Farm co-operatives and school kitchens move vegetables in harvest crates over footways and yards, and have too few people to push trolleys. They need a slow outdoor delivery robot that carries two crates by itself, with an attendant nearby. The buyer is an integrator who fits each robot to one customer's site. He adds brackets and sensors, changes the computer, and repairs the robot with ordinary tools and parts he can reorder.

The robot works in rain and road spray among pedestrians. It must see all round and show its status on one side. People beside it, the attendant behind it and someone at a distance must each be able to stop it. It must hold itself on a slope without power. When it is dead, the attendant must be able to free it and push it, and passers-by must not. This is a middle-priced product: cost matters, but less than uptime. Processes and suppliers are open.

| Need | Target or limit |
|---|---|
| Volume | 10 a year |
| Payload | 40 kg, in two crates of 520 × 365 × 305 mm |
| Edge the crates are lifted over | at most 600 mm high |
| Footway limits, over everything | 1,200 long, 700 wide, 1,200 mm high; 6 km/h |
| Mass with empty crates | at most 110 kg |
| Slope, laden, either way up | climb and park on 10° |
| Step from rest | 20 mm |
| One wheel striking a 30 mm kerb | 3 kN rearwards, no damage |
| Push along the robot at its highest point | 200 N |
| Turning round without reversing | within 4 m |
| Running time | 4 h on a charge |
| Status display | ten-inch, VESA 75 |

The designer's answer:

**What the footway asks of the machine**

1. **Load cases.** I size for 110 kg plus 40 kg, so 150 kg or 1,470 N.
   - On 10° the pull is 1,470 × sin 10° = 255 N. On a 140 mm wheel that is 36 N m, and rolling drag of about 2% adds 4.
   - A 20 mm step asks 64 N m if the driven axle carries 60% (883 N × 72 mm). It asks about 72 N m when the 110 mm steered wheels meet it with half the weight.
   - The 3 kN kerb blow sizes the steered axle.

**Two crates and a tower in 1,200 mm**

2. **Crates side on, in a well.** Lengthwise, two crates take 1,040 mm and leave 160 for everything else. Stacked, the upper one is lifted to about 660 mm. Set across the robot they take 730 mm, and a 358 mm tower fits behind them. The well floor is 354 mm up and the rails 545, so the well holds the crates while the hand holes stay 49 mm clear above. Rubber buffers leave 6.5 mm of play lengthwise.

3. **A body on a chassis.** Wheels, drives and battery hang on a welded steel chassis of 40 × 20 × 2 tube. The aluminium body with the crates and the tower's electronics stands on eight rubber mounts, which keep road shock off lidar and computer. Four posts with rubber buffers stop the body lengthwise after 2 mm of free play.

**Moving and holding 150 kg**

4. **One driven axle, one steered.** Four fixed wheels with skid steering would have to drag the tyres sideways: 0.8 × 1,470 N × 0.35 m = 412 N m. Over a 0.532 m track that needs about 217 N m at the wheels, about five times the climbing torque. So a bought scooter transaxle drives the tower end, and the low end steers.

5. **Drive.** The motor gives 1.55 N m, 3 at peak. Through 30:1 at 90% that is 42 N m at the axle, 81 at peak, against 40 on the slope and about 72 on the step. At 3,400 rpm the 280 mm tyres run at 6 km/h. The motor's spring-applied 4 N m brake holds 120 N m at the axle. A keyed lock in the tower's end pulls its release lever by a slack wire, so the body's movement can't lift the brake.

6. **Steering.** A bought worm gearmotor turns an 80 mm lever, a drag link and a tie rod. Two kingpins at an estimated 15 N m each need about 27 N m at the lever straight ahead and 32 at full lock; it is rated for 34, so the 15 must be measured before release. A kerb blow puts 3 kN × 62 mm = 187 N m on a kingpin, so the gearmotor has a clutch that slips at 60 N m, and an encoder behind it that keeps the true angle.

7. **A rocking beam.** On a stiff four-wheel frame the first dip lifts a wheel, and a lifted driven wheel loses the brake through the open differential. The steered beam therefore rocks 5° each way, about 20 mm at each wheel. Its pivot lies level with the drag link, so rocking doesn't steer.

**Where a kerb blow goes**

8. **Hub to chassis.**
   - The wheel's plane lies midway between two 6202 bearings, which take 1.5 kN each.
   - The beam is 40 × 40 × 2 tube. Beside its cheeks it sees 3 kN × 191 mm = 573 N m, about 160 MPa. S235 leaves a factor of 1.5, so I take S355.
   - The pivot is twisted with 3 kN × 227 mm = 682 N m. Over plates 69.75 mm apart that is 9.8 kN each. Two 6.35 mm plates, webs and a bulkhead form a closed box.
   - The pivot pin fits both plates on plain diameters, so its thread takes no shear. The pins are 42CrMo4.

**A frame the integrator can add to**

9. **Slotted profile.** Ten bodies a year pay for no extrusion die or welding jig. Stock 30 mm quarter-round profile gives soft outer edges, bought corner connectors join it, and sliding blocks take the panel screws. The deep deck rails keep a covered slot outside for the integrator's brackets.

10. **Lidar on its own bridge.** The lidar stands above roof and cameras to see all round. A 200 N push at its top puts 200 × 0.175 = 35 N m into its foot, too much to ask of roof sheet. A folded channel from eave to eave carries it.

**Power, signals and stopping**

11. **Battery and rails.** A 25.6 V, 40 Ah pack lies low against the driven axle, where its weight adds grip. A converter makes 12 V for the tower. The charge socket joins ahead of the isolator, so the cart charges switched off.

12. **Stop loop.** Two buttons, a radio stop, the attendant's pull cord and the key switch lie in series. Opening any one drops the contactor and the brake.

13. **Cables.** Along the chassis, the leads of steering motor and tail sensors run in an open duct on the far side, and the leads of steering encoder and pull cord in one on the near side. The loom rises through an edged slot in the tower's shelf. Plugs below the shelf are sealed.

**Making ten a year**

| Family | Process | What it asks of the shape |
|---|---|---|
| Frame, bearers, ribs | sawn stock | square ends, tapped cores, drilled holes |
| Panels, tray, plates (5052) | laser, bend, most coated | one thickness per piece, open corners that drain |
| Chassis, clevis, beam | laser or saw, weld | pivot bores reamed after welding |
| Knuckles | laser, bend | kingpin and axle holes drilled after bending; shims take up scatter |
| Pins, hubs, pedestal | turning | simple steps, standard threads |
| Saddles, wedges, vent hood | nylon powder printing | free shapes, no feather edges |

Bought: transaxle, gearmotor, wheels, bearings, bushes, rod ends, battery, all electronics except the interface board, panel devices, connectors and mounts.

**Assembly**

1. Weld chassis and beam, ream, coat.
2. Strap in the transaxle; fit hubs and wheels.
3. Hang the beam; fit knuckles, gearmotor, links and steered wheels.
4. Fit battery, guards, ducts and power plate.
5. Load the profiles with nuts and blocks, build both body sides and close them on the cross rails. Lower the body, with its mounts already on, onto the chassis, then the free deck bearer with its own two.
6. Fit shelf, tray, tower back and equipped panels; seal roof, sides and tower end.
7. Screw on the hatch, test the stop loop, load the crates.

**Service.** The hatch frees fuses and breaker, and the tower's back panel the computer. The tray must come out for battery or steering. The driven axle drops on four screws, the steered one on its pivot pin and one drag-link screw.

**Check against the brief**

The model below lacks the recesses in the ends, the steered wheels' brakes, the ballast, a steering release, a stronger driven axle, a lower display window and the radio stop's transmitter; all of them hold up its release.

| Target | Verdict |
|---|---|
| 10 a year | met: no piece needs its own tooling |
| Payload and crates | met: 40 kg, two crates |
| Lifting edge | met: 545 mm |
| Length and width | length missed: the frame is 1,200 long, but fan hood and cord eye make it 1,266, not counting the trailing cord; width not shown: 698 mm over window rests and sensor heads, with the key drawn, leaves under 2 mm for saw cuts and the pane's undrawn tape, which have to be added up |
| Height, speed | height met: 1,050 mm; speed open: 6 km/h is at rated load, and the motor runs faster on the level, so the controller must limit it |
| Mass | to be weighed: a rough sum of the pieces stays under 100 kg, though above the 83.4 kg first estimated, but ballast, new brakes and a stronger driven axle may take up the rest |
| Climb 10° | to be tested: 40 of 42 N m, but tower uphill it needs a friction of about 0.43 |
| Park on 10° | missed: with one brake behind an open differential, one slipping wheel can let the cart roll; the steered wheels' brakes are still to be designed |
| 20 mm step | to be tested: about 72 of 81 N m, on dry ground |
| Kerb blow | missed at the driven axle, which leads: 3 kN × 124 / 46 = 8.1 kN on a 6904 bearing rated for about 3.7 static, so it needs a stronger transaxle; steered axle to be tested: parts calculated as above |
| 200 N push | to be tested |
| Turning | met: about 1.2 m radius, 3.6 m over the corners |
| 4 h | to be tested: 1,024 Wh at an estimated 180 W gives 5.7 h from full to empty, less with the current that holds the new brakes off |
| VESA 75 | met, but from level the panel hides the screen's lowest 28 mm: the window must drop |
| See all round | to be worked out: what lidar, cameras and sensors miss low beside the cart |
| Three ways to stop | to be tested: roof button (534 mm in from the near side), cord, and radio, which still lacks its transmitter |
| Free and push when dead | missed: the key lifts the brake, but the worm gear locks the steering, which needs a release too |
| Rain and spray | not shown: stop buttons, key switch, isolator, charge socket, most outer sensors and both drives need a stated protection, then a spray test |
| Cost | not costed |

**Trade-offs and open points**

- The footway limits count fittings. A frame 700 mm wide would measure 710 over window rests and screw heads, so it is 688, with each driven wheel 6 mm further in on a hub with a shorter barrel. The limit leaves a key in the side switch only 6 mm to stand out, so the switch must be of the kind whose key can also be drawn while it is on. In length, fan hood and end controls must go into recesses, the cord eye into one below the tray, and the frame must shrink by what still stands proud. That costs room in the tower; whether the trailing cord counts is for the buyer to say.
- With the tower uphill the driven axle keeps only about 45% of the weight. Parking on that axle's brake alone then needs a friction of 0.174 / 0.45 = 0.39, and climbing about 0.43 whatever the brakes, so wet leaves and frost can defeat it; the buyer has yet to say whether it may stay in then.
- One brake acts through an open differential, so one slipping wheel can let the cart roll. Each steered wheel needs its own spring-applied drum brake of at least 14 N m (255 N × 110 mm / 2), in the stop loop and freed by the same key, for which hub and rim must be reshaped; with four wheels held, parking needs a friction of tan 10° = 0.18.
- The tail swings out about 255 mm at full lock. Lidar and roof cameras alone would watch it from above, so an ultrasonic sensor sits 200 mm up on each side of the tail and stops the cart. To let it do so in time, the controller keeps the tail's sideways speed to 0.4 m/s, which is about 1.8 km/h at full lock. With 0.2 s to react and 1 m/s² of braking, the tail then still moves 0.18 m sideways; sensors and slowing both have to be tested.
- A 200 N push sideways at the lidar (210 N m) can tip the empty cart. Ballast low in the chassis must prevent that, or else a lower tower; the amount has to be worked out, with about 10 kg left for it, the new brakes and the stronger driven axle.

design.py (build123d, millimetres) builds the pieces and their assembly, and ends with product, the parts list, where each made piece names the folder of its shop programs. Its other words: bodies: what moves as one, the first standing still; joins: how the copies of a body hold; joints: a tree, each at 0 in the pose drawn; holds_by: the pair that keeps a setting, or hand, or load; stops: copies that meet at the end of a range; loops: pins that close a linkage; couples: gears, screws, belts and cables; rolls: how it runs on the floor; cables: drawn only; order: each copy with the way it comes from, and how far; show: about six seconds of the product at work; along: threaded on before the wire is fixed; prop: only held or worked on; carries: the load of its use; yearly: how many are made in a year; spec: the ratings, loads, sizes and flows of such a product; drives: what moves each axis; tools: tool points with their payload; unit: two parts of one bought reducer or screw. Part 1 of 4:

FILE: design.py
"""Delivery cart robot: a profile-and-panel body with a crate well and a sensor tower, on a four-wheel chassis."""
import math

from build123d import *


# ---- Body; x runs towards the tower, the near side is -y
LENGTH, WIDTH = 1200, 688  # window rests and sensor heads bring the width to 698
SKIRT_Z, DECK_Z, ROOF_Z = 100, 545, 875
TOWER_X = 242
PROFILE = 30  # 30-series slotted profile, slot 8, with a 6.8 core for M8
HALF = PROFILE / 2
SLOT = [(4.1, 0), (4.1, 2), (8.25, 2), (8.25, 5.2), (4.4, 9)]  # half width, depth
CORE_D, CORE_THREAD, CORE_TAP_DEPTH = 6.8, 8, 24
IN_X, IN_Y = LENGTH / 2 - PROFILE, WIDTH / 2 - PROFILE
SILL_Z, RAIL_Z, EAVE_Z = SKIRT_Z + PROFILE, DECK_Z - PROFILE, ROOF_Z - PROFILE
TOWER_IN_X = TOWER_X + PROFILE
SADDLE_RISE, SADDLE_FOOT = 5, 10
SADDLE_LAND = [(-6, SADDLE_FOOT), (-PROFILE, PROFILE + 1)]  # blunts the saddle's feather edge to 1 mm or more
DECK_RAIL_LENGTH = IN_X + TOWER_IN_X
CONNECTOR_WALL, CAP_WALL = 3.5, 1.3
LUG_W, LUG_L, LUG_H, LUG_AT = 7.9, 5, 2.5, 3  # lugs that enter the slots at a profile's end and clock it
SPRING_BALL = 3  # keeps a nut or block where it is pushed to in its slot
SLOT_WASHER, CORE_WASHER = 3, 4  # DIN 7349 for M6 and M8, thick enough to bridge a slot
SKIN, PLATE = 1.52, 2.28
PANEL_SEAT, PANEL_GAP, PANEL_INSET = 2.3, 0.5, 12  # the roof lies flush with its rails
SEAT_X, SEAT_Y, SEAT_Z = LENGTH / 2 - PANEL_SEAT, WIDTH / 2 - PANEL_SEAT, ROOF_Z - PANEL_SEAT
ROOF_TOP, SEAM = SEAT_Z + PLATE, 2
GASKET, GASKET_SQUEEZED, EAVE_GASKET_W = 3, 2, 8  # closed-cell foam
EDGE_BREAK = 0.4  # on the hatch's rim and the tray's upper edges, where hands meet them
DEVICE_HOLE = 22.3  # 22 mm panel devices
CLEAR = {2.2: 2.5, 3: 3.4, 4: 4.5, 5: 5.5, 6: 6.6, 8: 9, 10: 10.2}
CLINCH_HOLE = {4: 5.4, 6: 8.7}
PILOT = {2.2: 1.7, 4.2: 3.2, 4.8: 3.8}

# ---- Chassis
TUBE_W, TUBE_H, TUBE_WALL, TUBE_R = 20, 40, 2, 3
CHASSIS_Y, CHASSIS_TOP, CHASSIS_LENGTH = 190, 293, 1130
CHASSIS_IN, CHASSIS_OUT = CHASSIS_Y - TUBE_W / 2, CHASSIS_Y + TUBE_W / 2
STEEL, STEEL_BEND = 4.76, 5
MOUNT_Y, MOUNT_H, TAB_W, TAB_OUT = 222, 25, 28, 238
MOUNT_Z = CHASSIS_TOP + STEEL
BEARER_Z = MOUNT_Z + MOUNT_H + HALF
BEARER_LENGTH, UPRIGHT_X, STIFFENER_X = 680, 150, -185
FRAME_MOUNT_XS = (-IN_X + HALF, UPRIGHT_X, IN_X - HALF)
MOUNT_XS = (*FRAME_MOUNT_XS, STIFFENER_X)
MOUNT_D, MOUNT_DISC, MOUNT_STUDS = 25, 2, (15, 8)
BODY_STOP_H, BODY_PLAY, BODY_BUFFER = 50, 2, (10, 26, 50)  # buffer: thick, high, long
BODY_STOP_X = IN_X - PROFILE - BODY_BUFFER[0] - BODY_PLAY - TUBE_H / 2
UPRIGHT_Z0, UPRIGHT_Z1 = 102, 513
END_CAP_T, END_CAP_PEG = 2, 8
UPRIGHT_HOLES = {SKIRT_Z + HALF: CLEAR[6], BEARER_Z: CLEAR[CORE_THREAD], RAIL_Z - HALF: CLEAR[6]}
UPRIGHT_SEAT_D, UPRIGHT_SEAT = 14, SLOT[-1][1]  # the M8 head bears on the core, not on the slot's thin lips
DUCT_Y, DUCT_W, DUCT_H, DUCT_WALL, DUCT_X0, DUCT_X1 = 164, 30, 20, 1.5, -435, 275
GUARD_SCREWS = (-40, 40)

# ---- Wheels and axles
DRIVE_X, WHEELBASE = 325, 700
STEER_X = DRIVE_X - WHEELBASE
DRIVE_R, DRIVE_TYRE_W, DRIVE_RIM_R, DRIVE_Y = 140, 80, 90, 266
STEER_R, STEER_TYRE_W, STEER_RIM_R = 110, 70, 63
WHEEL_PCD, WHEEL_PILOT, FLANGE_D, FLANGE_T, RIM_DISC = 70, 46, 90, 12, 3
WHEEL_BOLTS = [(WHEEL_PCD / 2 * math.cos(math.radians(a)), WHEEL_PCD / 2 * math.sin(math.radians(a))) for a in range(45, 360, 90)]

# ---- Transaxle
SHAFT_D, KEY_W, KEY_OUT = 17, 5, 10.8  # DIN 6885 key
HUB_Y, HUB_LENGTH, HUB_BARREL_D, HUB_BARREL = 218, 50, 40, 26
THRUST_WASHER = 3  # 300 HV; spreads the wheel nut's 21 kN over 450 mm2 of the hub
GEAR_TILT, LAY_OFFSET, MOTOR_OFFSET = 15, 54.4, 99.4
FIRST_STAGE, SECOND_STAGE = 6, 5
RELEASE_Y, RELEASE_ARM, RELEASE_T, RELEASE_SWING = -152, 74, 3.6, 24  # the brake's freewheel lever
RELEASE_SLACK, RELEASE_SAG = 12, 22  # in its wire, so that the body's travel on its mounts doesn't lift the brake
RELEASE_PULL = RELEASE_SLACK + 30
BLOCK_Y, BLOCK, STRAP_T, STRAP_BEND, STRAP_W, STRAP_SPAN, STRAP_BOLT_X = 178, 52, 3.04, 4, 28, 124, 46
HANGER_FOOT_Z, HANGER_FOOT_Y, HANGER_TOP = DRIVE_R + BLOCK / 2, 160, CHASSIS_TOP - 10
HEAD_SCREWS, HEAD_Z, HEAD_DEPTH = (-11, 11), DRIVE_R + 52, 23

# ---- Steering
BEAM, BEAM_END, KINGPIN_Y, ROCK = 40, 18, 165, 5
BOSS_D, BOSS_HOLE, BOSS_LENGTH, BUSH_D, PIN_D = 24.8, 25, 54, 18, 16
KINGPIN_BUSH = dict(bore=PIN_D, d=BUSH_D, length=17, flange_d=24, flange=1)
# A kerb blow of 3 kN on one wheel twists the beam's pivot with 682 N m, which is 9.8 kN at each clevis plate.
KERB_BLOW = 3000
CENTRE_BOSS_D, CENTRE_BOSS_HOLE, CENTRE_BOSS_LENGTH, CENTRE_BUSH_D, PIVOT_D = 31.6, 32, 60, 23, 20
CENTRE_BUSH = dict(bore=PIVOT_D, d=CENTRE_BUSH_D, length=21.5, flange_d=30, flange=1.5)
SPIGOT_D, SPIGOT = 14, 5.8  # the pivot pin's end fits the outer plate's reamed hole, so that its thread takes no shear
CLEVIS_GAP = CENTRE_BOSS_LENGTH + 2 * CENTRE_BUSH["flange"] + 0.4
FORK, SHIM = 57.2, 0.5  # a fork is bent to 1 either way; DIN 988 shims of 0.1 to 1.2 are picked to leave it 0.2 of play
YOKE_T, YOKE_BEND, YOKE_W, YOKE_WEB, YOKE_NOSE = 6.35, 8, 40, 33, 20
ARM_X, ARM_Y, ARM_R = 88, 21, 14  # the arms point at the middle of the driven axle
ARM_Z = STEER_R + FORK / 2 + YOKE_T
BEARING_BORE, BEARING_D, BEARING_W = 15, 35, 11  # 6202
STEER_HUB_LENGTH, STEER_FLANGE_AT, COLLAR = 40, 8, 3
STEER_HUB_Y = YOKE_WEB + YOKE_T + COLLAR
STEER_Y = KINGPIN_Y + STEER_HUB_Y + STEER_FLANGE_AT + FLANGE_T
# The pins are 42CrMo4 bar, quenched and tempered as sold (30 HRC, proof stress 750 MPa), and plated; tightening takes their threads to 320 MPa.
PIN_HEAD_D, PIN_HEAD_H, PIN_FLATS = 24, 4, 19
PIN_THREAD = 10  # leaves a shoulder of 98 mm2, which the nut presses with 150 MPa
KINGPIN = dict(d=PIN_D - 0.05, grip=65, nut=PIN_THREAD, tail=21, thread=18, head=PIN_HEAD_D, flats=PIN_FLATS)
PIVOT_PIN = dict(d=PIVOT_D - 0.05, grip=70.2, nut=12, tail=26, thread=17.5, head=29, flats=24, spigot=(SPIGOT_D - 0.03, SPIGOT))
STUB_AXLE = dict(d=BEARING_BORE - 0.03, grip=48.5, nut=12, tail=20, thread=17.3, head=PIN_HEAD_D, flats=PIN_FLATS)
BALL_W, ROD_D, ROD_END_REACH, ROD_TAP_DEPTH, LINK_SPACER = 14, 16, 32, 24, 12
LEVER, LEVER_T, LEVER_W, LEVER_EYE, LEVER_TIP_X, DRAG_LINK = 80, 12.7, 26, 52, 66, 180
LEVER_HUB_D, LEVER_HUB_HOLE, LEVER_HUB_LENGTH = 31.6, 32, 32  # long enough for a key that bears the gearmotor's 60 N m
STEER_RANGE, STOP_MARGIN, STOP_R = (-35, 33), 2, 68
TIE_Y = KINGPIN_Y - ARM_Y
TIE_Z, DRAG_Z = ARM_Z - YOKE_T - BALL_W / 2, ARM_Z + LINK_SPACER + BALL_W / 2
GEARMOTOR_X = STEER_X + LEVER_TIP_X + LEVER
GEARMOTOR_Y = -TIE_Y + math.sqrt(DRAG_LINK**2 - (ARM_X - LEVER_TIP_X) ** 2)
LEVER_Z = DRAG_Z + BALL_W / 2
SHELF_FOOT_Z, GEARMOTOR_BOLT, GEARMOTOR_WEB = 192, 30, 56
GEARMOTOR_Z = SHELF_FOOT_Z + STEEL
STOP_LEAD = STOP_MARGIN + math.degrees(math.asin((LEVER_W / 2 + 4) / STOP_R))
STOP_SCREWS = [(-STOP_R * math.cos(a), -STOP_R * math.sin(a)) for a in (math.radians(STEER_RANGE[0] - STOP_LEAD), math.radians(STEER_RANGE[1] + STOP_LEAD))]
GEARMOTOR_BOLTS = [(x * GEARMOTOR_BOLT, y * GEARMOTOR_BOLT) for x in (-1, 1) for y in (-1, 1)]
PIVOT_Z = DRAG_Z  # level with the drag link, so that rocking doesn't steer
CHEEK_W, CHEEK_TOP, CHEEK_LAND = 72, 25, 4  # a bent bridge closes the two cheeks into a box
CHEEK_BRIDGE_H = PIVOT_Z + CHEEK_TOP - CHEEK_LAND - STEER_R - BEAM / 2
ROCK_STOP_W, ROCK_STOP_OUT = 20, 62
ROCK_STOP_Z = PIVOT_Z - (PIVOT_Z - STEER_R - BEAM / 2) / math.cos(math.radians(ROCK)) + ROCK_STOP_OUT * math.tan(math.radians(ROCK))
PLATE_XS, PLATE_SCREW_Y = (262, 520), 130
CLEVIS_T, CLEVIS_W, CLEVIS_WEB_T, BULKHEAD_Z = 6.35, 98, 2.28, 197  # two webs and a bulkhead close the clevis into a box, against kerb blows
CLEVIS_OUT, CLEVIS_WEB_Y = CLEVIS_GAP / 2 + CLEVIS_T, ROCK_STOP_OUT - ROCK_STOP_W
CROSS_XS = (STEER_X - CLEVIS_OUT - TUBE_W / 2, STEER_X + CLEVIS_OUT + TUBE_W / 2, GEARMOTOR_X + GEARMOTOR_WEB + TUBE_W / 2, *PLATE_XS)
DUCT_SCREW_XS = CROSS_XS[0], CROSS_XS[2], CROSS_XS[3]

# ---- Battery
BATTERY_L, BATTERY_W, BATTERY_H = 200, 260, 170
BATTERY_X, BATTERY_PLAY = 146, 2  # as near the driven axle as its gear case lets it be
MAT, MAT_SQUEEZE, MAT_L, MAT_W, MAT_Y = 8, 2.6, 190, 30, 110  # foam, squeezed a third
PAN_Z, PAN_T, PAN_LIP, PAN_WINDOW = 108, 1.9, 30, (140, 84)
PAN_LENGTH = BATTERY_L + 2 * (BATTERY_PLAY + PAN_T)  # its lips are the battery's end stops
PAN_FLOOR = PAN_Z + PAN_T
BATTERY_Z = PAN_FLOOR + MAT - MAT_SQUEEZE
BATTERY_STRAP_XS, BATTERY_STRAP_W, BATTERY_SCREW_Y = (-65, 65), 25, 144

# ---- Crates and their well
CRATE_L, CRATE_W, CRATE_H, CRATE_XS = 365, 520, 305, (-367, 0)
TRAY_Z = BEARER_Z + HALF
TRAY_X0, TRAY_X1, TRAY_W, TRAY_SCREW_Y = -IN_X + PANEL_GAP, TOWER_X + PANEL_SEAT + 2.5, 548, 264
FLANGE_Z, FLANGE_XS = DECK_Z - PANEL_SEAT, (-440, -190, 60)
TRAY_X, TRAY_H = (TRAY_X0 + TRAY_X1) / 2, FLANGE_Z + SKIN - TRAY_Z
TRAY_SCREWS = [(x, s * TRAY_SCREW_Y) for x in (MOUNT_XS[0], STIFFENER_X, UPRIGHT_X) for s in (-1, 1)]
BUFFER_T, BUFFER_H, BUFFER_L, BUFFER_RISE, CRATE_PLAY = 16, 28, 190, 2, 2
CRATE_STOP, CRATE_STOP_WALL, CRATE_STOP_HOLE, CRATE_STOP_YS = 30, 3, 18, (-80, 0, 80)
CRATE_STOP_X = CRATE_XS[1] + CRATE_L / 2 + CRATE_PLAY + BUFFER_T
CRATE_STOP_SCREWS = [(CRATE_STOP_X + CRATE_STOP_HOLE, y) for y in CRATE_STOP_YS]

# ---- Tower fittings
WINDOW_X, WINDOW_Z, WINDOW_W, WINDOW_H, WINDOW_R = 423, 724, 226, 148, 14
REST_XS, REST_Z = (353, 463), WINDOW_Z - WINDOW_H / 2 - 6
PANE_T, PANE_LAP = 2, 14
WELL_X, WELL_Z, WELL_W, WELL_H, WELL_DEPTH, WELL_FLANGE = 411, 705, 262, 200, 34, 16
WELL_STUDS = [(x * 100, y * (WELL_H / 2 + 9)) for x in (-1, 1) for y in (-1, 1)]
DISPLAY_W, DISPLAY_H, DISPLAY_T, DISPLAY_SHIFT = 240, 168, 12, (-3, -9)
SCREEN = DISPLAY_W - 50, DISPLAY_H - 20
VESA = [(x * 37.5, y * 37.5) for x in (-1, 1) for y in (-1, 1)]  # VESA 75
KEY_SWITCH, CORD_GUIDE = (513, 477), (-248, 498)
# The cord's eye pulls a wire that runs down behind the panel to its switch, under the tray
CORD_SWITCH, SWITCH_W, SWITCH_H, SWITCH_RING, SWITCH_GLAND, SWITCH_EAR = (CORD_GUIDE[0], 190), 31, 60, 97, 14, 2.5
SWITCH_HOLES = [(s * 23, SWITCH_H / 2) for s in (-1, 1)]
SWITCH_STUDS = [(CORD_SWITCH[0] + u, CORD_SWITCH[1] + v) for u, v in SWITCH_HOLES]
LIDAR_X, LIDAR_D, LIDAR_H = 326, 103, 72
PEDESTAL_D, PEDESTAL_BORE, PEDESTAL_H, PEDESTAL_TOP = 104, 88, 103, 9.5
LIDAR_THREAD, LIDAR_THREAD_DEPTH, LIDAR_SCREW = 6.35, 7.1, 15.9  # 1/4-20 UNC
PEDESTAL_SCREWS = [((PEDESTAL_D + PEDESTAL_BORE) / 4 * math.cos(math.radians(a)), (PEDESTAL_D + PEDESTAL_BORE) / 4 * math.sin(math.radians(a))) for a in range(45, 360, 90)]
LIDAR_DOWELS, DOWEL_DEPTH = [(0, -44.45), (0, 44.45)], 5.5  # the lidar's own pattern
WEDGE_X, WEDGE_Y, WEDGE_H, WEDGE_W, WEDGE_SCREWS = 334, 289, 46, 42, (-17, 34)
CAMERA, CAMERA_SCREWS = (27, 28, 33), (-8, 8)
PLUG_WAY, GROMMET_HOLE, GROMMET_X = (18, 9), 20, WEDGE_X + 8  # both pass a USB-A plug of 16 x 8
GLAND_AT, RECEIVER_AT, ROOF_STOP_AT = (292, 72), (480, 0), (520, 190)
ANTENNAS = {"Radio antenna": (440, 110), "Router antenna": (505, -105)}
BRIDGE_X, BRIDGE_W, BRIDGE_H, BRIDGE_END, BRIDGE_SCREW_YS = (TOWER_IN_X + IN_X) / 2, 96, 28, 24, (-25, 25)
END_DEVICES = {"camera": (0, 800), "stop": (-200, 800), "reset": (-130, 800), "isolator": (230, 440), "charge": (230, 505), "freewheel": (RELEASE_Y, 240)}
HATCH_Z, HATCH_W, HATCH_H, HATCH_LAP, HATCH_R = 450, 300, 156, 22, 10
HATCH_SCREWS = [(k * (HATCH_W + HATCH_LAP) / 2, s * (HATCH_H + HATCH_LAP) / 2) for k in (-1, 0, 1) for s in (-1, 1)]
SONAR_YS, SONAR_Z = (-270, -90, 90, 270), 200
TAIL_SONAR = (-545, SONAR_Z)  # one in each side panel, since the tail swings out in a bend
FAN_AT, FAN_D = (60, 700), 76
HOOD_W, HOOD_H, HOOD_DEPTH, HOOD_WALL, FILTER_D, FILTER_T = 104, 116, 28, 2, 84, 6
FAN_SCREWS = [(x * 35.75, y * 35.75) for x in (-1, 1) for y in (-1, 1)]  # 80 mm fan

# ---- Electrics: x, y, width, length, height, sockets, fins
POWER_X, POWER_L, POWER_W = sum(PLATE_XS) / 2, 284, 294
POWER_WALL, POWER_LIP = 70, 18  # the walls keep the wheels' splash off the units; their ends slope down to the lips, clear of tray and end bearer
POWER_Z = CHASSIS_TOP + SKIN
POWER_UNITS = {
    "Motor controller": (465, -45, 80, 140, 42, 7, 4),
    "Steering driver": (375, -78, 60, 84, 28, 4, 2),
    "Converter": (305, -70, 70, 80, 32, 3, 3),
    "Contactor": (488, 88, 44, 60, 55, 5, 0),
    "Fuse block": (375, 62, 60, 126, 32, 7, 0),
    "Main fuse": (327, 80, 30, 70, 26, 3, 0),
    "Charge fuse": (282, 88, 20, 40, 22, 2, 0),
    "Steering fuse": (451, 108, 20, 40, 22, 2, 0),
    "Motor breaker": (422, 70, 26, 36, 30, 2, 0),
}
SHELF_BEARER_Z = DECK_Z + 5 + HALF
SHELF_Z = SHELF_BEARER_Z + HALF + PLATE
SHELF_W, SHELF_SCREWS = 570, [(x, s * 270) for x in (TOWER_IN_X + HALF, IN_X - HALF) for s in (-1, 1)]
SHELF_UNITS = {
    "Computer": (478, 60, 130, 170, 55, 9, 7),
    "Router": (340, 112, 80, 100, 30, 4, 0),
    "Lidar interface": (340, 228, 60, 66, 28, 3, 0),
    "Radio stop": (480, 222, 50, 70, 28, 3, 0),
    "Terminal block": (325, -140, 26, 140, 22, 7, 0),
    "Inertial unit": (LIDAR_X, 0, 40, 40, 20, 1, 0),
}
LOOM_X, LOOM_Y, LOOM_W, LOOM_LENGTH = 385, -168, 18, 196
BOARD_X, BOARD_Y, BOARD_W, BOARD_L, BOARD_T, STANDOFF_H = 487, -158, 100, 184, 1.6, 10
BOARD_HOLES = [(x * (BOARD_W / 2 - 5), y * (BOARD_L / 2 - 5)) for x in (-1, 1) for y in (-1, 1)] + [(-33, 0), (33, 0)]
BOARD_Z = SHELF_Z - PLATE + STANDOFF_H
PLUG_PITCH, PLUG_ROW, USB_Y, USB_H = 14, 43, 58, 5
CHASSIS_PLUGS = ("key", "cord", "near wheel", "steer angle", "steer command", "drive command", "sonar", "brake in", "brake out", "drive rail", "far wheel", "coil")
BOARD_PLUGS = {
    **{name: (-PLUG_ROW, (k - 5.5) * PLUG_PITCH) for k, name in enumerate(CHASSIS_PLUGS)},
    **{name: (PLUG_ROW, (k - 3) * 1.5 * PLUG_PITCH) for k, name in enumerate(("supply", "end stop", "reset", "roof stop", "radio"))},
}

# ---- Panel screws, in each panel's own plane
EDGE_X, EDGE_Y = IN_X - PANEL_INSET, IN_Y - PANEL_INSET
LOW_Z, HIGH_Z, BAND_Z, TOWER_EDGE_X = SILL_Z + PANEL_INSET, EAVE_Z - PANEL_INSET, RAIL_Z - PROFILE - PANEL_INSET, TOWER_IN_X + PANEL_INSET
SIDE_SCREWS = [(-EDGE_X, LOW_Z), (-EDGE_X, BAND_Z), (EDGE_X, LOW_Z), (EDGE_X, BAND_Z), (EDGE_X, HIGH_Z), (TOWER_EDGE_X, HIGH_Z), (0, LOW_Z), (220, BAND_Z)]
LOW_END_SCREWS = [(s * EDGE_Y, z) for s in (-1, 1) for z in (LOW_Z, RAIL_Z - PANEL_INSET)]
TOWER_END_SCREWS = [(s * EDGE_Y, z) for s in (-1, 1) for z in (LOW_Z, BAND_Z, HIGH_Z)]
BACK_SCREWS = [(s * EDGE_Y, z) for s in (-1, 1) for z in (DECK_Z + 16, HIGH_Z)]
ROOF_SCREWS = [(x, s * EDGE_Y) for s in (-1, 1) for x in (TOWER_EDGE_X, EDGE_X)] + [(x, s * 115) for x in (TOWER_EDGE_X, EDGE_X) for s in (-1, 1)]

# ---- Angles bonded inside the skins, by the height of their upper legs
RIB, RIB_WALL, LONG_RIB, SHORT_RIB = 20, 2, 1060, 570
SIDE_RIBS, LOW_END_RIBS = (175, 458), (LOW_Z + 10, 475)
TOWER_END_RIBS, BACK_RIBS = (LOW_Z + 10, DECK_Z + 30, HIGH_Z + 10), (DECK_Z + 26, EAVE_Z - GASKET_SQUEEZED)

X, Y, Z = Vector(1, 0, 0), Vector(0, 1, 0), Vector(0, 0, 1)
UP = (Align.CENTER, Align.CENTER, Align.MIN)
DOWN = (Align.CENTER, Align.CENTER, Align.MAX)
SIDES = (-1, 1)


# ================================================================ Sketches
def outline(points, plane=Plane.XY):
    """A polygon through (u, v) or (u, v, corner radius)."""
    corners = [p[:2] for p in points]
    if sum(a[0] * b[1] - a[1] * b[0] for a, b in zip(corners, corners[1:] + corners[:1])) < 0:
        corners.reverse()
    with BuildSketch(plane) as s:
        Polygon(*corners, align=None)
        for p in points:
            if len(p) > 2 and p[2]:
                fillet(s.vertices().sort_by_distance((p[0], p[1], 0))[0], p[2])
    return s.sketch


def turned(points):
    """Half section (radius, z) of a round piece."""
    return outline(points, Plane.XZ)


def folded(points, t, r, plane):
    """Section of sheet t thick, which lies left of the line through the points, bent with inside radius r."""
    ways = [(Vector(*b) - Vector(*a)).normalized() for a, b in zip(points, points[1:])]
    right, left = [], []
    for p, a, b in zip(points, [ways[0], *ways], [*ways, ways[-1]]):
        q, turn = Vector(*p) + Z.cross(a + b) * (t / (1 + a.dot(b))), round(a.cross(b).Z, 6)
        right.append((*p, turn and r + t * (turn > 0)))
        left.append((q.X, q.Y, turn and r + t * (turn < 0)))
    return outline(right + left[::-1], plane)


def holes(*groups, plane=Plane.XY):
    """Circles, given as (diameter, centres)."""
    with BuildSketch(plane) as s:
        for d, centres in groups:
            with Locations(*centres):
                Circle(d / 2)
    return s.sketch


def hexagon(across, z=0):
    with BuildSketch(Plane.XY.offset(z)) as s:
        RegularPolygon(across / 2, 6, major_radius=False)
    return s.sketch


def t_slot(mouth, inward):
    """The slot that opens at the point mouth and runs in along inward."""
    (x, y), (i, j) = mouth, inward
    return outline([(x + i * d - j * w, y + j * d + i * w) for w, d in SLOT + [(-w, d) for w, d in SLOT[::-1]]])


def round_section(deep=False):
    """Quarter-round profile with its inner corner at the origin; the deep one goes on below with an open slot outside."""
    cell = [(10.8, 20.3), (6.2, 25.1), (1.8, 25.1), (1.8, 28.2), (9, 26.8), (14.6, 24.2), (19.3, 20.6), (18.6, 19.9), (15, 21), (12.4, 20.5)]
    with BuildSketch() as s:
        Circle(PROFILE)
        Rectangle(PROFILE, PROFILE, align=Align.MIN, mode=Mode.INTERSECT)
        slots = [((0, HALF), (1, 0)), ((HALF, 0), (0, 1))]
        if deep:
            Rectangle(PROFILE, PROFILE, align=(Align.MIN, Align.MAX))
            slots = [slots[0], ((0, -HALF), (1, 0)), ((PROFILE, -HALF), (-1, 0)), ((HALF, -PROFILE), (0, 1))]
            add(outline([(1.8, -4.9), (6.2, -4.9), (10.2, -9), (19.8, -9), (23.8, -4.9), (28.2, -4.9), (28.2, 1), (27, 7.6), (22, 7.6), (19.8, 9), (10.2, 9), (6.2, 4.9), (1.8, 4.9)]), mode=Mode.SUBTRACT)
            add(outline([(26.2, 10), (24.2, 14.6), (20.6, 19.3), (19.9, 18.6), (21, 15), (21, 12), (22.6, 10)]), mode=Mode.SUBTRACT)
            add(holes((CORE_D, [(HALF, -HALF)])), mode=Mode.SUBTRACT)
        else:
            add(outline([(v, u) for u, v in cell]), mode=Mode.SUBTRACT)
        add(outline(cell), mode=Mode.SUBTRACT)
        for slot in slots:
            add(t_slot(*slot), mode=Mode.SUBTRACT)
        add(holes((CORE_D, [(HALF, HALF)])), mode=Mode.SUBTRACT)
    return s.sketch


def square_section():
    with BuildSketch() as s:
        RectangleRounded(PROFILE, PROFILE, 2)
        for i, j in ((1, 0), (0, 1), (-1, 0), (0, -1)):
            add(t_slot((-i * HALF, -j * HALF), (i, j)), mode=Mode.SUBTRACT)
        Circle(CORE_D / 2, mode=Mode.SUBTRACT)
        with GridLocations(23.2, 23.2, 2, 2):
            Circle(1.7, mode=Mode.SUBTRACT)
    return s.sketch


def tube_section(w, h, plane):
    with BuildSketch(plane) as s:
        RectangleRounded(w, h, TUBE_R)
        RectangleRounded(w - 2 * TUBE_WALL, h - 2 * TUBE_WALL, TUBE_R - TUBE_WALL, mode=Mode.SUBTRACT)
    return s.sketch


# ================================================================ Body frame
def round_profile(length):
    with BuildPart() as p:
        extrude(round_section(), length)
        with Locations((HALF, HALF, 0), (HALF, HALF, length - CORE_TAP_DEPTH)):
            Cylinder(CORE_THREAD / 2, CORE_TAP_DEPTH, align=UP, mode=Mode.SUBTRACT)
    return p.part


def make_sill():
    return round_profile(2 * IN_X)


def make_cross_rail():
    return round_profile(2 * IN_Y)


def make_low_post():
    return round_profile(RAIL_Z - SILL_Z)


def make_tall_post():
    return round_profile(EAVE_Z - SILL_Z)


def make_tower_rail():
    return round_profile(IN_X - TOWER_IN_X)


def make_tower_post():
    return round_profile(EAVE_Z - DECK_Z - SADDLE_RISE)


def make_far_deck_rail():
    with BuildPart() as p:
        extrude(round_section(deep=True), DECK_RAIL_LENGTH)
        with Locations((HALF, HALF, 0)):
            Cylinder(CORE_THREAD / 2, CORE_TAP_DEPTH, align=UP, mode=Mode.SUBTRACT)
        extrude(holes((CLEAR[CORE_THREAD], [(HALF, DECK_RAIL_LENGTH - HALF)]), plane=Plane.XZ), PROFILE, both=True, mode=Mode.SUBTRACT)
    return p.part


def make_near_deck_rail():
    with BuildPart() as p:
        add(make_far_deck_rail())
        mirror(about=Plane.XY, mode=Mode.REPLACE)
    return p.part


def square_profile(length, cross_holes=(), tapped=False):
    with BuildPart() as p:
        extrude(square_section(), length)
        if cross_holes:
            extrude(holes(*((d, [(0, z)]) for z, d in cross_holes), plane=Plane.YZ), HALF, both=True, mode=Mode.SUBTRACT)
        if tapped:
            with Locations((0, 0, 0), (0, 0, length - CORE_TAP_DEPTH)):
                Cylinder(CORE_THREAD / 2, CORE_TAP_DEPTH, align=UP, mode=Mode.SUBTRACT)
    return p.part


def make_end_bearer():
    return square_profile(BEARER_LENGTH, [(BEARER_LENGTH / 2 + s * (IN_Y + HALF), CLEAR[6]) for s in SIDES])


def make_deck_bearer():
    return square_profile(2 * (IN_Y - PROFILE), tapped=True)


def make_upright():
    with BuildPart() as p:
        add(square_profile(UPRIGHT_Z1 - UPRIGHT_Z0, [(z - UPRIGHT_Z0, d) for z, d in UPRIGHT_HOLES.items()]))
        extrude(holes((UPRIGHT_SEAT_D, [(0, BEARER_Z - UPRIGHT_Z0)]), plane=Plane.YZ.offset(HALF)), -UPRIGHT_SEAT, mode=Mode.SUBTRACT)
    return p.part


def make_end_cap():  # covers an upright's sawn foot; its peg is 0.06 tight in the core
    r = CORE_D / 2 + 0.03
    with BuildPart() as p:
        with BuildSketch():
            RectangleRounded(PROFILE, PROFILE, 2)
        extrude(amount=END_CAP_T)
        fillet(p.edges().group_by(Axis.Z)[-1], 1)
        revolve(turned([(0, 0), (r, 0), (r, 1 - END_CAP_PEG), (r - 1, -END_CAP_PEG), (0, -END_CAP_PEG)]))
    return p.part


DIAGONAL = Plane(origin=(0, 0, 0), x_dir=(1, -1, 0), z_dir=(1, 1, 1))


def lugs(plane, way):
    """Two chamfered lugs on a face whose inner corner is the plane's origin."""
    with BuildPart() as p:
        with BuildSketch(plane):
            with Locations(Location((LUG_AT, HALF, 0)), Location((HALF, LUG_AT, 0), 90)):
                Rectangle(LUG_L, LUG_W)
        extrude(amount=way * LUG_H)
        chamfer(p.edges().group_by(Axis(plane.origin, plane.z_dir * way))[-1], 0.6)
    return p.part


def make_corner_connector():  # three-way connector for the quarter-round profile
    with BuildPart() as p:
        Box(PROFILE, PROFILE, PROFILE, align=Align.MIN)
        with Locations((CONNECTOR_WALL,) * 3):
            Box(PROFILE, PROFILE, PROFILE, align=Align.MIN, mode=Mode.SUBTRACT)
        Sphere(PROFILE - CAP_WALL - 0.2, rotation=(20, 30, 200), mode=Mode.INTERSECT)
        extrude(holes((8, [(0, 0)]), plane=DIAGONAL.offset(7)), 7)
        extrude(holes((5.3, [(0, 0)]), plane=DIAGONAL), 15, mode=Mode.SUBTRACT)
        extrude(holes((6.6, [(0, 0)]), plane=DIAGONAL), 9, mode=Mode.SUBTRACT)
        for plane in (Plane.XY, Plane.YZ, Plane.ZX):
            extrude(holes((CLEAR[CORE_THREAD], [(HALF, HALF)]), plane=plane), CONNECTOR_WALL, mode=Mode.SUBTRACT)
            add(lugs(plane, -1))
    return p.part


def make_corner_cap():
    inner = PROFILE - CAP_WALL
    with BuildPart() as p:
        with BuildSketch(Plane.XZ):
            Circle(PROFILE)
            Circle(inner, mode=Mode.SUBTRACT)
            Rectangle(PROFILE, PROFILE, align=Align.MIN, mode=Mode.INTERSECT)
        revolve(axis=Axis.Z, revolution_arc=90)
        # split peg whose barb snaps 0.45 behind the connector's bore; its halves need 0.8 each of the 2 between them
        peg = outline([(0, 6), (2.3, 6), (3.1, 8), (3.1, 8.5), (2.5, 9.1), (2.5, inner + 0.5), (0, inner + 0.5)], Plane(origin=(0, 0, 0), x_dir=DIAGONAL.x_dir, z_dir=-DIAGONAL.y_dir))
        revolve(peg, Axis((0, 0, 0), DIAGONAL.z_dir))
        with Locations(DIAGONAL.offset(5)):
            Box(2, 7, 13, align=UP, mode=Mode.SUBTRACT)
            with Locations((0, -3.3), (0, 3.3)):  # flats let the two halves close
                Box(8, 3, 13, align=UP, mode=Mode.SUBTRACT)
        with PolarLocations(PROFILE, 1, start_angle=45):  # notch for a screwdriver to prise it off
            Box(6, 5, 1.2, align=UP, mode=Mode.SUBTRACT)
    return p.part


def make_far_post_saddle():
    """Fills the gap between the deck rail's round top and the tower post's foot."""
    with BuildPart() as p:
        with BuildSketch(Plane.XY.offset(SADDLE_FOOT)):
            Circle(PROFILE)
            Rectangle(PROFILE, PROFILE, align=(Align.MAX, Align.MIN), mode=Mode.INTERSECT)
            with Locations((-HALF, HALF)):
                Circle(CLEAR[CORE_THREAD] / 2, mode=Mode.SUBTRACT)
        extrude(amount=PROFILE + SADDLE_RISE - SADDLE_FOOT)
        add(lugs(Plane(origin=(0, 0, PROFILE + SADDLE_RISE), x_dir=Y, z_dir=Z), 1))
        extrude(holes((2 * PROFILE, [(0, 0)]), plane=Plane.YZ), -PROFILE, mode=Mode.SUBTRACT)
        extrude(outline([*SADDLE_LAND, (-PROFILE, SADDLE_FOOT)], Plane.XZ), PROFILE, both=True, mode=Mode.SUBTRACT)
    return p.part


def make_near_post_saddle():
    with BuildPart() as p:
        add(make_far_post_saddle())
        mirror(about=Plane.XZ, mode=Mode.REPLACE)
    return p.part


def make_slot_nut():
    half = [(3.9, -0.6), (3.9, -2), (7.8, -2), (7.8, -5), (5.6, -7.2)]
    with BuildPart() as p:
        extrude(outline(half + [(-u, v) for u, v in half[::-1]], Plane.YZ), 8, both=True)
        Cylinder(3, 9, align=DOWN, mode=Mode.SUBTRACT)
        with Locations((5.6, 0, SPRING_BALL / 2 - SLOT[-1][1])):
            Sphere(SPRING_BALL / 2)
            Cylinder(SPRING_BALL / 2 + 0.4, 1, align=UP)
    return p.part


def make_panel_block():
    mid = PANEL_SEAT - HALF
    head = [(0, 3.9), (2, 3.9), (2, 7.8), (5, 7.8), (7, 5.8)]
    with BuildPart() as p:
        extrude(outline([(-8, 0), (PANEL_INSET, 0), (PANEL_INSET, -22), (2, -22), (-8, -12)], Plane.XZ), 10, both=True)
        extrude(outline([(PANEL_INSET + u, mid + v) for u, v in head] + [(PANEL_INSET + u, mid - v) for u, v in head[::-1]], Plane.XZ), 6, both=True)
        with Locations(Plane(origin=(PANEL_INSET + SLOT[-1][1] - SPRING_BALL / 2, 0, mid), z_dir=-X)):
            Sphere(SPRING_BALL / 2)
            Cylinder(SPRING_BALL / 2 + 0.4, 1, align=UP)
        Cylinder(2, 14, align=DOWN, mode=Mode.SUBTRACT)
    return p.part


# ================================================================ Panels, tray and window
# Roof, sides and tower end are sealed to the frame; the tower's back and the hatch come off and have gaskets.
# The fan blows filtered air into the tower, which leaves by the open underside and keeps road mist out
def panel(corners, t, *groups):
    with BuildPart() as p:
        extrude(outline([(u, v, 1) for u, v in corners]), t)
        extrude(holes(*groups), t, mode=Mode.SUBTRACT)
    return p.part


def rectangle(u0, u1, v0, v1):
    return [(u0, v0), (u1, v0), (u1, v1), (u0, v1)]


PANEL_Y = IN_Y - PANEL_GAP
PANEL_LOW, PANEL_HIGH = SILL_Z + PANEL_GAP, EAVE_Z - PANEL_GAP


def side_corners(gap):
    x, low, high, step_x, step_z = IN_X - gap, SILL_Z + gap, EAVE_Z - gap, TOWER_IN_X + gap, RAIL_Z - PROFILE - gap
    return [(-x, low), (x, low), (x, high), (step_x, high), (step_x, step_z), (-x, step_z)]


def end_corners(gap):
    return rectangle(gap - IN_Y, IN_Y - gap, SILL_Z + gap, EAVE_Z - gap)


def roof_corners(gap):
    return rectangle(TOWER_IN_X + gap, IN_X - gap, gap - IN_Y, IN_Y - gap)


def make_far_side_panel():
    return panel(side_corners(SEAM), SKIN, (CLEAR[4], SIDE_SCREWS), (DEVICE_HOLE, [TAIL_SONAR]))


def make_near_side_panel():
    with BuildPart() as p:
        add(make_far_side_panel())
        with BuildSketch():
            with Locations((WINDOW_X, WINDOW_Z)):
                RectangleRounded(WINDOW_W, WINDOW_H, WINDOW_R)
            add(holes((DEVICE_HOLE, [KEY_SWITCH]), (4, [(WELL_X + u, WELL_Z + v) for u, v in WELL_STUDS]), (CLEAR[2.2], [(x, REST_Z) for x in REST_XS])))
        extrude(amount=SKIN, mode=Mode.SUBTRACT)
    return p.part


def make_low_end_panel():
    return panel(rectangle(-PANEL_Y, PANEL_Y, PANEL_LOW, RAIL_Z - PANEL_GAP), SKIN, (CLEAR[4], LOW_END_SCREWS), (DEVICE_HOLE, [CORD_GUIDE]), (4, SWITCH_STUDS))


def make_tower_end_panel():
    devices = [*END_DEVICES.values(), *((y, SONAR_Z) for y in SONAR_YS)]
    fan = [(FAN_AT[0] + u, FAN_AT[1] + v) for u, v in FAN_SCREWS]
    with BuildPart() as p:
        add(panel(end_corners(SEAM), SKIN, (CLEAR[4], TOWER_END_SCREWS), (DEVICE_HOLE, devices), (FAN_D, [FAN_AT]), (CLEAR[5], fan), (CLINCH_HOLE[4], [(u, HATCH_Z + v) for u, v in HATCH_SCREWS])))
        with BuildSketch():
            with Locations((0, HATCH_Z)):
                RectangleRounded(HATCH_W, HATCH_H, 12)
        extrude(amount=SKIN, mode=Mode.SUBTRACT)
    return p.part


def hatch_outline():
    with BuildSketch() as s:
        RectangleRounded(HATCH_W + 2 * HATCH_LAP, HATCH_H + 2 * HATCH_LAP, HATCH_R)
        add(holes((CLEAR[4], HATCH_SCREWS)), mode=Mode.SUBTRACT)
    return s.sketch


def make_hatch():  # over the fuses, the breaker and the drives' plugs; it carries no lead
    with BuildPart() as p:
        extrude(hatch_outline(), SKIN)
        chamfer(p.faces().sort_by(Axis.Z)[-1].outer_wire().edges(), EDGE_BREAK)
    return p.part


def make_hatch_gasket():
    with BuildPart() as p:
        with BuildSketch():
            add(hatch_outline())
            RectangleRounded(HATCH_W, HATCH_H, 12, mode=Mode.SUBTRACT)
        extrude(amount=GASKET)
    return p.part


def make_eave_gasket():  # between the back panel's upper rib and the eave
    with BuildPart() as p:
        Box(EAVE_GASKET_W, SHORT_RIB, GASKET, align=UP)
    return p.part


def make_tower_back_panel():
    # its tongue hangs inside the tray's end wall and sheds rain into the tray
    half = [(TRAY_W / 2 - 3, DECK_Z - 15), (TRAY_W / 2 - 3, DECK_Z), (PANEL_Y, DECK_Z), (PANEL_Y, PANEL_HIGH)]
    return panel(half + [(-y, z) for y, z in half[::-1]], SKIN, (CLEAR[4], BACK_SCREWS))


MAST_SCREWS = [(LIDAR_X + u, v) for u, v in PEDESTAL_SCREWS]
MAST_HOLE = 20  # a key reaches the lidar's screw through this


def make_roof_panel():
    screws = ROOF_SCREWS + MAST_SCREWS + [(WEDGE_X + u, s * WEDGE_Y) for u in WEDGE_SCREWS for s in SIDES]
    return panel(roof_corners(SEAM), PLATE, (CLEAR[4], screws), (DEVICE_HOLE, [RECEIVER_AT, ROOF_STOP_AT, *ANTENNAS.values()]), (16.2, [GLAND_AT]),
                 (GROMMET_HOLE, [(GROMMET_X, s * WEDGE_Y) for s in SIDES]), (MAST_HOLE, [(LIDAR_X, 0)]))


def seam(corners, t):
    with BuildPart() as p:
        extrude(outline(corners(0)), t)
        extrude(outline([(u, v, 1) for u, v in corners(SEAM)]), t, mode=Mode.SUBTRACT)
    return p.part


def make_roof_seam():  # the same sealant beds pedestal, wedges, hood and the screw heads, where it isn't drawn
    return seam(roof_corners, PLATE)


def make_side_seam():
    return seam(side_corners, SKIN)


def make_end_seam():
    return seam(end_corners, SKIN)


def rib(length):
    with BuildPart() as p:
        extrude(outline([(0, 0), (RIB, 0), (RIB, RIB_WALL), (RIB_WALL, RIB_WALL), (RIB_WALL, RIB), (0, RIB)]), length / 2, both=True)
    return p.part


def make_long_rib():
    return rib(LONG_RIB)


def make_short_rib():
    return rib(SHORT_RIB)


def pan(length, width, high, end_high, flange, *groups, t=SKIN):
    """A folded pan with open corners that drain; its long walls may end in outward flanges."""
    x, y, bend = length / 2, width / 2, 2 * t
    walls = [(-y, high - t * bool(flange)), (-y, 0), (y, 0), (y, high - t * bool(flange))]
    if flange:
        walls = [(-y - flange, high - t), *walls, (y + flange, high - t)]
    with BuildPart() as p:
        extrude(folded(walls, t, t, Plane.YZ), x - bend, both=True)
        extrude(folded([(-x, end_high), (-x, 0), (x, 0), (x, end_high)], t, t, Plane.XZ), y - bend, both=True)
        extrude(holes(*groups), high, mode=Mode.SUBTRACT)
    return p.part


def make_cargo_tray():
    return pan(TRAY_X1 - TRAY_X0, TRAY_W, TRAY_H, TRAY_H, PANEL_Y - TRAY_W / 2, (CLEAR[6], [(x - TRAY_X, y) for x, y in TRAY_SCREWS]), (CLEAR[4], [(x - TRAY_X, s * EDGE_Y) for x in FLANGE_XS for s in SIDES]),
               (CLINCH_HOLE[4], [(x - TRAY_X, y) for x, y in CRATE_STOP_SCREWS]))


def make_crate_stop():
    a, t = CRATE_STOP, CRATE_STOP_WALL
    with BuildPart() as p:
        extrude(outline([(0, 0), (a, 0), (a, t), (t, t), (t, a), (0, a)]), BUFFER_L / 2, both=True)
        extrude(holes((CLEAR[4], [(CRATE_STOP_HOLE, z) for z in CRATE_STOP_YS]), plane=Plane.XZ), -t, mode=Mode.SUBTRACT)
    return p.part


BUFFER_SECTION = [(0, 0), (BUFFER_T, 0), (BUFFER_T, BUFFER_H - 10), (BUFFER_T - 8, BUFFER_H), (0, BUFFER_H)]


def make_crate_buffer():  # meets a crate's lowest rib; its slope leads the crate in
    with BuildPart() as p:
        extrude(outline(BUFFER_SECTION), BUFFER_L / 2, both=True)
    return p.part


def make_lidar_bridge():  # a channel from eave to eave that carries the mast in the roof's stead
    def local(points):
        return [(x - BRIDGE_X, y) for x, y in points]
    with BuildPart() as p:
        add(pan(IN_X - TOWER_IN_X, BRIDGE_W, BRIDGE_H, BRIDGE_END, 0, (CLEAR[4], local(MAST_SCREWS)), (MAST_HOLE, local([(LIDAR_X, 0)])), (DEVICE_HOLE, local([RECEIVER_AT]))))
        extrude(holes((CLEAR[6], [(y, HALF - PANEL_SEAT) for y in BRIDGE_SCREW_YS]), plane=Plane.YZ), IN_X - TOWER_IN_X, both=True, mode=Mode.SUBTRACT)
    return p.part


def make_display_well():
    u, v = DISPLAY_SHIFT
    return pan(WELL_W, WELL_H, WELL_DEPTH, WELL_DEPTH - 0.5, WELL_FLANGE, (CLEAR[4], WELL_STUDS + [(u + a, v + b) for a, b in VESA]), (20, [DISPLAY_SHIFT]))


def make_window_pane():  # bonded over the window all round with clear foam tape, which isn't drawn
    with BuildPart() as p:
        with BuildSketch():
            RectangleRounded(WINDOW_W + 2 * PANE_LAP, WINDOW_H + 2 * PANE_LAP, WINDOW_R)
            add(holes((CLEAR[3], [(x - WINDOW_X, REST_Z - WINDOW_Z) for x in REST_XS])), mode=Mode.SUBTRACT)
        extrude(amount=PANE_T)
    return p.part


def make_window_rest():
    """A black tab on the window's lower edge; its screw carries the pane's weight."""
    with BuildPart() as p:
        extrude(outline([(-3.8, 0), (8, 0), (8, 7.5, 1), (-3.8, 7.5, 1.5)], Plane.YZ), 14, both=True)
        Cylinder(PILOT[2.2] / 2, 6.6, align=UP, mode=Mode.SUBTRACT)
    return p.part


def make_slot_cover():
    half = [(4, -0.3), (4, -2.1), (4.6, -2.1), (3.6, -4), (3, -4), (3, -1.3)]
    with BuildPart() as p:
        extrude(outline(half + [(-u, v) for u, v in half[::-1]], Plane.YZ), DECK_RAIL_LENGTH / 2 - 0.5, both=True)
    return p.part


def make_vent_cover():  # a hood, open below only, with a seat for the filter
    w, h, t, r = HOOD_W / 2, HOOD_H / 2, HOOD_WALL, FILTER_D / 2
    with BuildPart() as p:
        extrude(outline([(-w, -h), (w, -h), (w, h, 12), (-w, h, 12)]), HOOD_DEPTH)
        fillet([e for e in p.edges().group_by(Axis.Z)[-1] if e.center().Y > 1 - h], 3)
        extrude(outline([(t - w, -h), (w - t, -h), (w - t, h - t, 10), (t - w, h - t, 10)]), HOOD_DEPTH - t, mode=Mode.SUBTRACT)
        revolve(turned([(r, 0), (r + 4.5, 0), (r + 4.5, FILTER_T + 1), (FAN_D / 2, FILTER_T + 1), (FAN_D / 2, FILTER_T - 1), (r, FILTER_T - 1)]))
        extrude(holes((10, FAN_SCREWS)), HOOD_DEPTH - t)
        extrude(holes((CLEAR[5], FAN_SCREWS)), HOOD_DEPTH, mode=Mode.SUBTRACT)
    return p.part


def make_fan_filter():
    with BuildPart() as p:
        Cylinder(FILTER_D / 2 - 0.3, FILTER_T, align=UP)
    return p.part


# ================================================================ Roof
def make_lidar_pedestal():
    r, bore, top = PEDESTAL_D / 2, PEDESTAL_BORE / 2, PEDESTAL_H
    with BuildPart() as p:
        revolve(turned([(bore + 0.5, 0), (r - 0.5, 0), (r, 0.5), (r, top - 0.5), (r - 0.5, top), (CLEAR[6] / 2, top), (CLEAR[6] / 2, top - PEDESTAL_TOP), (bore, top - PEDESTAL_TOP), (bore, 0.5)]))
        extrude(holes((4, PEDESTAL_SCREWS)), 12, mode=Mode.SUBTRACT)
        extrude(holes((3.98, LIDAR_DOWELS), plane=Plane.XY.offset(top)), -DOWEL_DEPTH, mode=Mode.SUBTRACT)
        with Locations(*((u, v, top - DOWEL_DEPTH) for u, v in LIDAR_DOWELS)):
            Cone(0, 1.99, 1.2, align=DOWN, mode=Mode.SUBTRACT)
    return p.part


def make_lidar():
    r = LIDAR_D / 2
    with BuildPart() as p:
        revolve(turned([(0, 0), (r, 0, 1), (r, 15), (r - 4, 15), (r - 4, 64), (r, 64), (r, LIDAR_H, 4), (0, LIDAR_H)]))
        with Locations(Plane(origin=(0, 0, 8), z_dir=(GLAND_AT[0] - LIDAR_X, GLAND_AT[1], 0))):
            Cylinder(6, r + 4, align=UP)
        Cylinder(LIDAR_THREAD / 2, LIDAR_THREAD_DEPTH, align=UP, mode=Mode.SUBTRACT)
        extrude(holes((4.1, LIDAR_DOWELS)), 6, mode=Mode.SUBTRACT)
    return p.part


def make_lidar_window():
    r = LIDAR_D / 2
    with BuildPart() as p:
        revolve(turned([(r - 4, 15), (r - 0.5, 15), (r - 0.5, 64), (r - 4, 64)]))
    return p.part

def make_camera_wedge():
    with BuildPart() as p:
        extrude(outline([(-31, 0), (58, 0), (58, 10, 4), (22, WEDGE_H, 6), (-15, WEDGE_H, 1.5), (-31, 8, 4)], Plane.XZ), WEDGE_W / 2, both=True)
        fillet([e for e in p.edges() if abs(abs(e.center().Y) - WEDGE_W / 2) < 0.01 and e.center().Z > 0.1], 1.2)
        # hollow for the camera's screws and lead
        extrude(outline([(-11, 0), (27, 0), (27, 30), (17, WEDGE_H - 4), (-11, WEDGE_H - 4)], Plane.XZ), WEDGE_W / 2 - 3, both=True, mode=Mode.SUBTRACT)
        extrude(holes((PILOT[4.2], [(u, 0) for u in WEDGE_SCREWS])), 13, mode=Mode.SUBTRACT)
        with BuildSketch():
            RectangleRounded(*PLUG_WAY, 1)
            add(holes((CLEAR[3], [(0, v) for v in CAMERA_SCREWS])))
        extrude(amount=WEDGE_H, mode=Mode.SUBTRACT)
    return p.part


def make_roof_camera():
    with BuildPart() as p:
        Box(*CAMERA, align=UP)
        fillet([e for e in p.edges() if e.center().Z > 1], 5)
        with Locations(Plane(origin=(-CAMERA[0] / 2, 0, 19), z_dir=-X)):
            Cylinder(8, 3, align=UP)
        with Locations(Plane(origin=(-CAMERA[0] / 2 - 2, 0, 19), z_dir=-X)):
            Cylinder(6, 2, align=UP, mode=Mode.SUBTRACT)
        extrude(holes((3, [(0, v) for v in CAMERA_SCREWS])), 8, mode=Mode.SUBTRACT)
    return p.part


# ================================================================ Chassis
def make_chassis_rail():
    with BuildPart() as p:
        extrude(tube_section(TUBE_W, TUBE_H, Plane.YZ), CHASSIS_LENGTH / 2, both=True)
        extrude(holes((PILOT[4.8], [(x + u, 0) for x in (STEER_X, DRIVE_X) for u in GUARD_SCREWS])), TUBE_H, mode=Mode.SUBTRACT)
    return p.part


def make_cross_member():
    with BuildPart() as p:
        extrude(tube_section(TUBE_W, TUBE_H, Plane.XZ), CHASSIS_IN, both=True)
        extrude(holes((PILOT[4.8], [(0, s * y) for y in (PLATE_SCREW_Y, DUCT_Y) for s in SIDES])), TUBE_H, mode=Mode.SUBTRACT)  # they vent it too
    return p.part


def make_mount_tab():
    inner, outer = CHASSIS_Y - 4 - MOUNT_Y, TAB_OUT - MOUNT_Y
    with BuildPart() as p:
        extrude(outline([(-TAB_W / 2, inner, 2), (TAB_W / 2, inner, 2), (TAB_W / 2, outer, 8), (-TAB_W / 2, outer, 8)]), STEEL)
        Cylinder(CLEAR[6] / 2, STEEL, align=UP, mode=Mode.SUBTRACT)
    return p.part


def make_body_stop():
    with BuildPart() as p:
        extrude(tube_section(TUBE_H, TUBE_W, Plane.XY), BODY_STOP_H)
    return p.part


def make_body_buffer():
    with BuildPart() as p:
        Box(*BODY_BUFFER)
    return p.part


def make_axle_hanger():
    web, high = CHASSIS_OUT + STEEL - BLOCK_Y, HANGER_TOP - HANGER_FOOT_Z
    with BuildPart() as p:
        extrude(folded([(HANGER_FOOT_Y - BLOCK_Y, 0), (web, 0), (web, high)], STEEL, STEEL_BEND, Plane.YZ), STRAP_SPAN / 2, both=True)
        extrude(holes((CLEAR[8], [(s * STRAP_BOLT_X, 0) for s in SIDES])), STEEL, mode=Mode.SUBTRACT)
        extrude(holes((4, [(u, HEAD_Z - HANGER_FOOT_Z) for u in HEAD_SCREWS]), (36, [(0, 60)]), plane=Plane.XZ), -web, mode=Mode.SUBTRACT)
    return p.part


def make_axle_strap():
    x, low = BLOCK / 2 + STRAP_T, -BLOCK - STRAP_T
    with BuildPart() as p:
        extrude(folded([(-STRAP_SPAN / 2, -STRAP_T), (-x, -STRAP_T), (-x, low), (x, low), (x, -STRAP_T), (STRAP_SPAN / 2, -STRAP_T)], STRAP_T, STRAP_BEND, Plane.XZ), STRAP_W / 2, both=True)
        extrude(holes((CLEAR[8], [(s * STRAP_BOLT_X, 0) for s in SIDES])), -STRAP_T, mode=Mode.SUBTRACT)
    return p.part


def clevis_plate(bore):
    w, low, top = ROCK_STOP_OUT + 4, ROCK_STOP_Z - PIVOT_Z - 5, HANGER_TOP - PIVOT_Z
    half = [(w, low, 3), (w, low + 16, 3), (CLEVIS_W / 2, low + 40, 10), (CLEVIS_W / 2, top, 3)]
    with BuildPart() as p:
        extrude(outline(half + [(-u, v, r) for u, v, r in half[::-1]]), CLEVIS_T)
        extrude(holes((bore, [(0, 0)]), (40, [(0, 60)])), CLEVIS_T, mode=Mode.SUBTRACT)
    return p.part


def make_outer_clevis_plate():
    return clevis_plate(SPIGOT_D)


def make_inner_clevis_plate():
    return clevis_plate(PIVOT_D)


def make_rock_stop():
    with BuildPart() as p:
        Box(CLEVIS_GAP, ROCK_STOP_W, STEEL, align=UP)
    return p.part


def make_clevis_web():
    with BuildPart() as p:
        Box(CLEVIS_GAP, HANGER_TOP - ROCK_STOP_Z - STEEL, CLEVIS_WEB_T, align=UP)
    return p.part


def make_clevis_bulkhead():
    with BuildPart() as p:
        Box(CLEVIS_GAP, 2 * CLEVIS_WEB_Y, CLEVIS_WEB_T, align=UP)
        Cylinder(5, CLEVIS_WEB_T, align=UP, mode=Mode.SUBTRACT)  # drain
    return p.part


def make_gearmotor_hanger():
    with BuildPart() as p:
        extrude(folded([(-58, 0), (GEARMOTOR_WEB, 0), (GEARMOTOR_WEB, HANGER_TOP - SHELF_FOOT_Z)], STEEL, STEEL_BEND, Plane.XZ), 68, both=True)
        extrude(holes((CLEAR[6], GEARMOTOR_BOLTS), (8.2, STOP_SCREWS), (32.3, [(0, 0)])), STEEL, mode=Mode.SUBTRACT)
    return p.part


BATTERY_SCREWS = [(x, s * BATTERY_SCREW_Y) for x in BATTERY_STRAP_XS for s in SIDES]


def make_battery_pan():
    with BuildPart() as p:
        add(pan(PAN_LENGTH, 2 * CHASSIS_IN, HANGER_TOP - PAN_Z, PAN_LIP, 0, (CLEAR[6], BATTERY_SCREWS), t=PAN_T))
        with BuildSketch(Plane.XZ):
            with Locations((0, (CHASSIS_TOP - TUBE_H - PAN_Z) / 2 + 5)):
                RectangleRounded(*PAN_WINDOW, 20)
        extrude(amount=CHASSIS_IN, both=True, mode=Mode.SUBTRACT)
    return p.part


def make_battery_strap():
    y, top, foot = BATTERY_W / 2 + 2, BATTERY_Z + BATTERY_H - PAN_FLOOR, BATTERY_SCREW_Y + 9
    with BuildPart() as p:
        extrude(folded([(-foot, 0), (-y, 0), (-y, top), (y, top), (y, 0), (foot, 0)], SKIN, SKIN, Plane.YZ), BATTERY_STRAP_W / 2, both=True)
        extrude(holes((CLINCH_HOLE[6], [(0, s * BATTERY_SCREW_Y) for s in SIDES])), SKIN, mode=Mode.SUBTRACT)
    return p.part


def make_battery_mat():
    with BuildPart() as p:
        with BuildSketch():
            RectangleRounded(MAT_L, MAT_W, 5)
        extrude(amount=MAT)
    return p.part


def make_wheel_guard():
    with BuildPart() as p:
        extrude(folded([(-146, -84), (-62, 0), (62, 0), (146, -84)], SKIN, SKIN, Plane.XZ.offset(-18)), -102)
        extrude(outline([(-54, -9, 5), (54, -9, 5), (54, 18), (-54, 18)]), SKIN)
        extrude(holes((CLEAR[5], [(u, 0) for u in GUARD_SCREWS])), SKIN, mode=Mode.SUBTRACT)
    return p.part


DUCT_HALF = [(DUCT_W / 2, 0), (DUCT_W / 2, DUCT_H), (DUCT_W / 2 - DUCT_WALL, DUCT_H), (DUCT_W / 2 - DUCT_WALL, DUCT_WALL)]
DUCT_SECTION = DUCT_HALF + [(-y, z) for y, z in DUCT_HALF[::-1]]


def make_cable_duct():
    with BuildPart() as p:
        extrude(outline(DUCT_SECTION, Plane.YZ.offset(DUCT_X0)), DUCT_X1 - DUCT_X0)
        extrude(holes((CLEAR[5], [(x, 0) for x in DUCT_SCREW_XS])), DUCT_WALL, mode=Mode.SUBTRACT)
    return p.part


def unit_screws(x, y, width, length, *_):
    return [(x + u, y + s * (length / 2 + 6)) for s in SIDES for u in ((-width / 2 + 25, width / 2 - 25) if width > 100 else (0,))]


POWER_SCREWS = [(x, s * PLATE_SCREW_Y) for x in PLATE_XS for s in SIDES]


def make_power_plate():
    nuts = [at for u in POWER_UNITS.values() for at in unit_screws(*u)]
    end = POWER_L / 2 - 2 * SKIN
    with BuildPart() as p:
        add(pan(POWER_L, POWER_W, POWER_WALL, POWER_LIP, 0, *((d, [(x - POWER_X, y) for x, y in points]) for d, points in ((CLEAR[5], POWER_SCREWS), (CLINCH_HOLE[4], nuts)))))
        for s in SIDES:
            slope = [(s * end, POWER_LIP), (s * end, POWER_WALL), (s * (end - POWER_WALL + POWER_LIP), POWER_WALL)]
            extrude(outline(slope, Plane.XZ), POWER_W, both=True, mode=Mode.SUBTRACT)
    return p.part
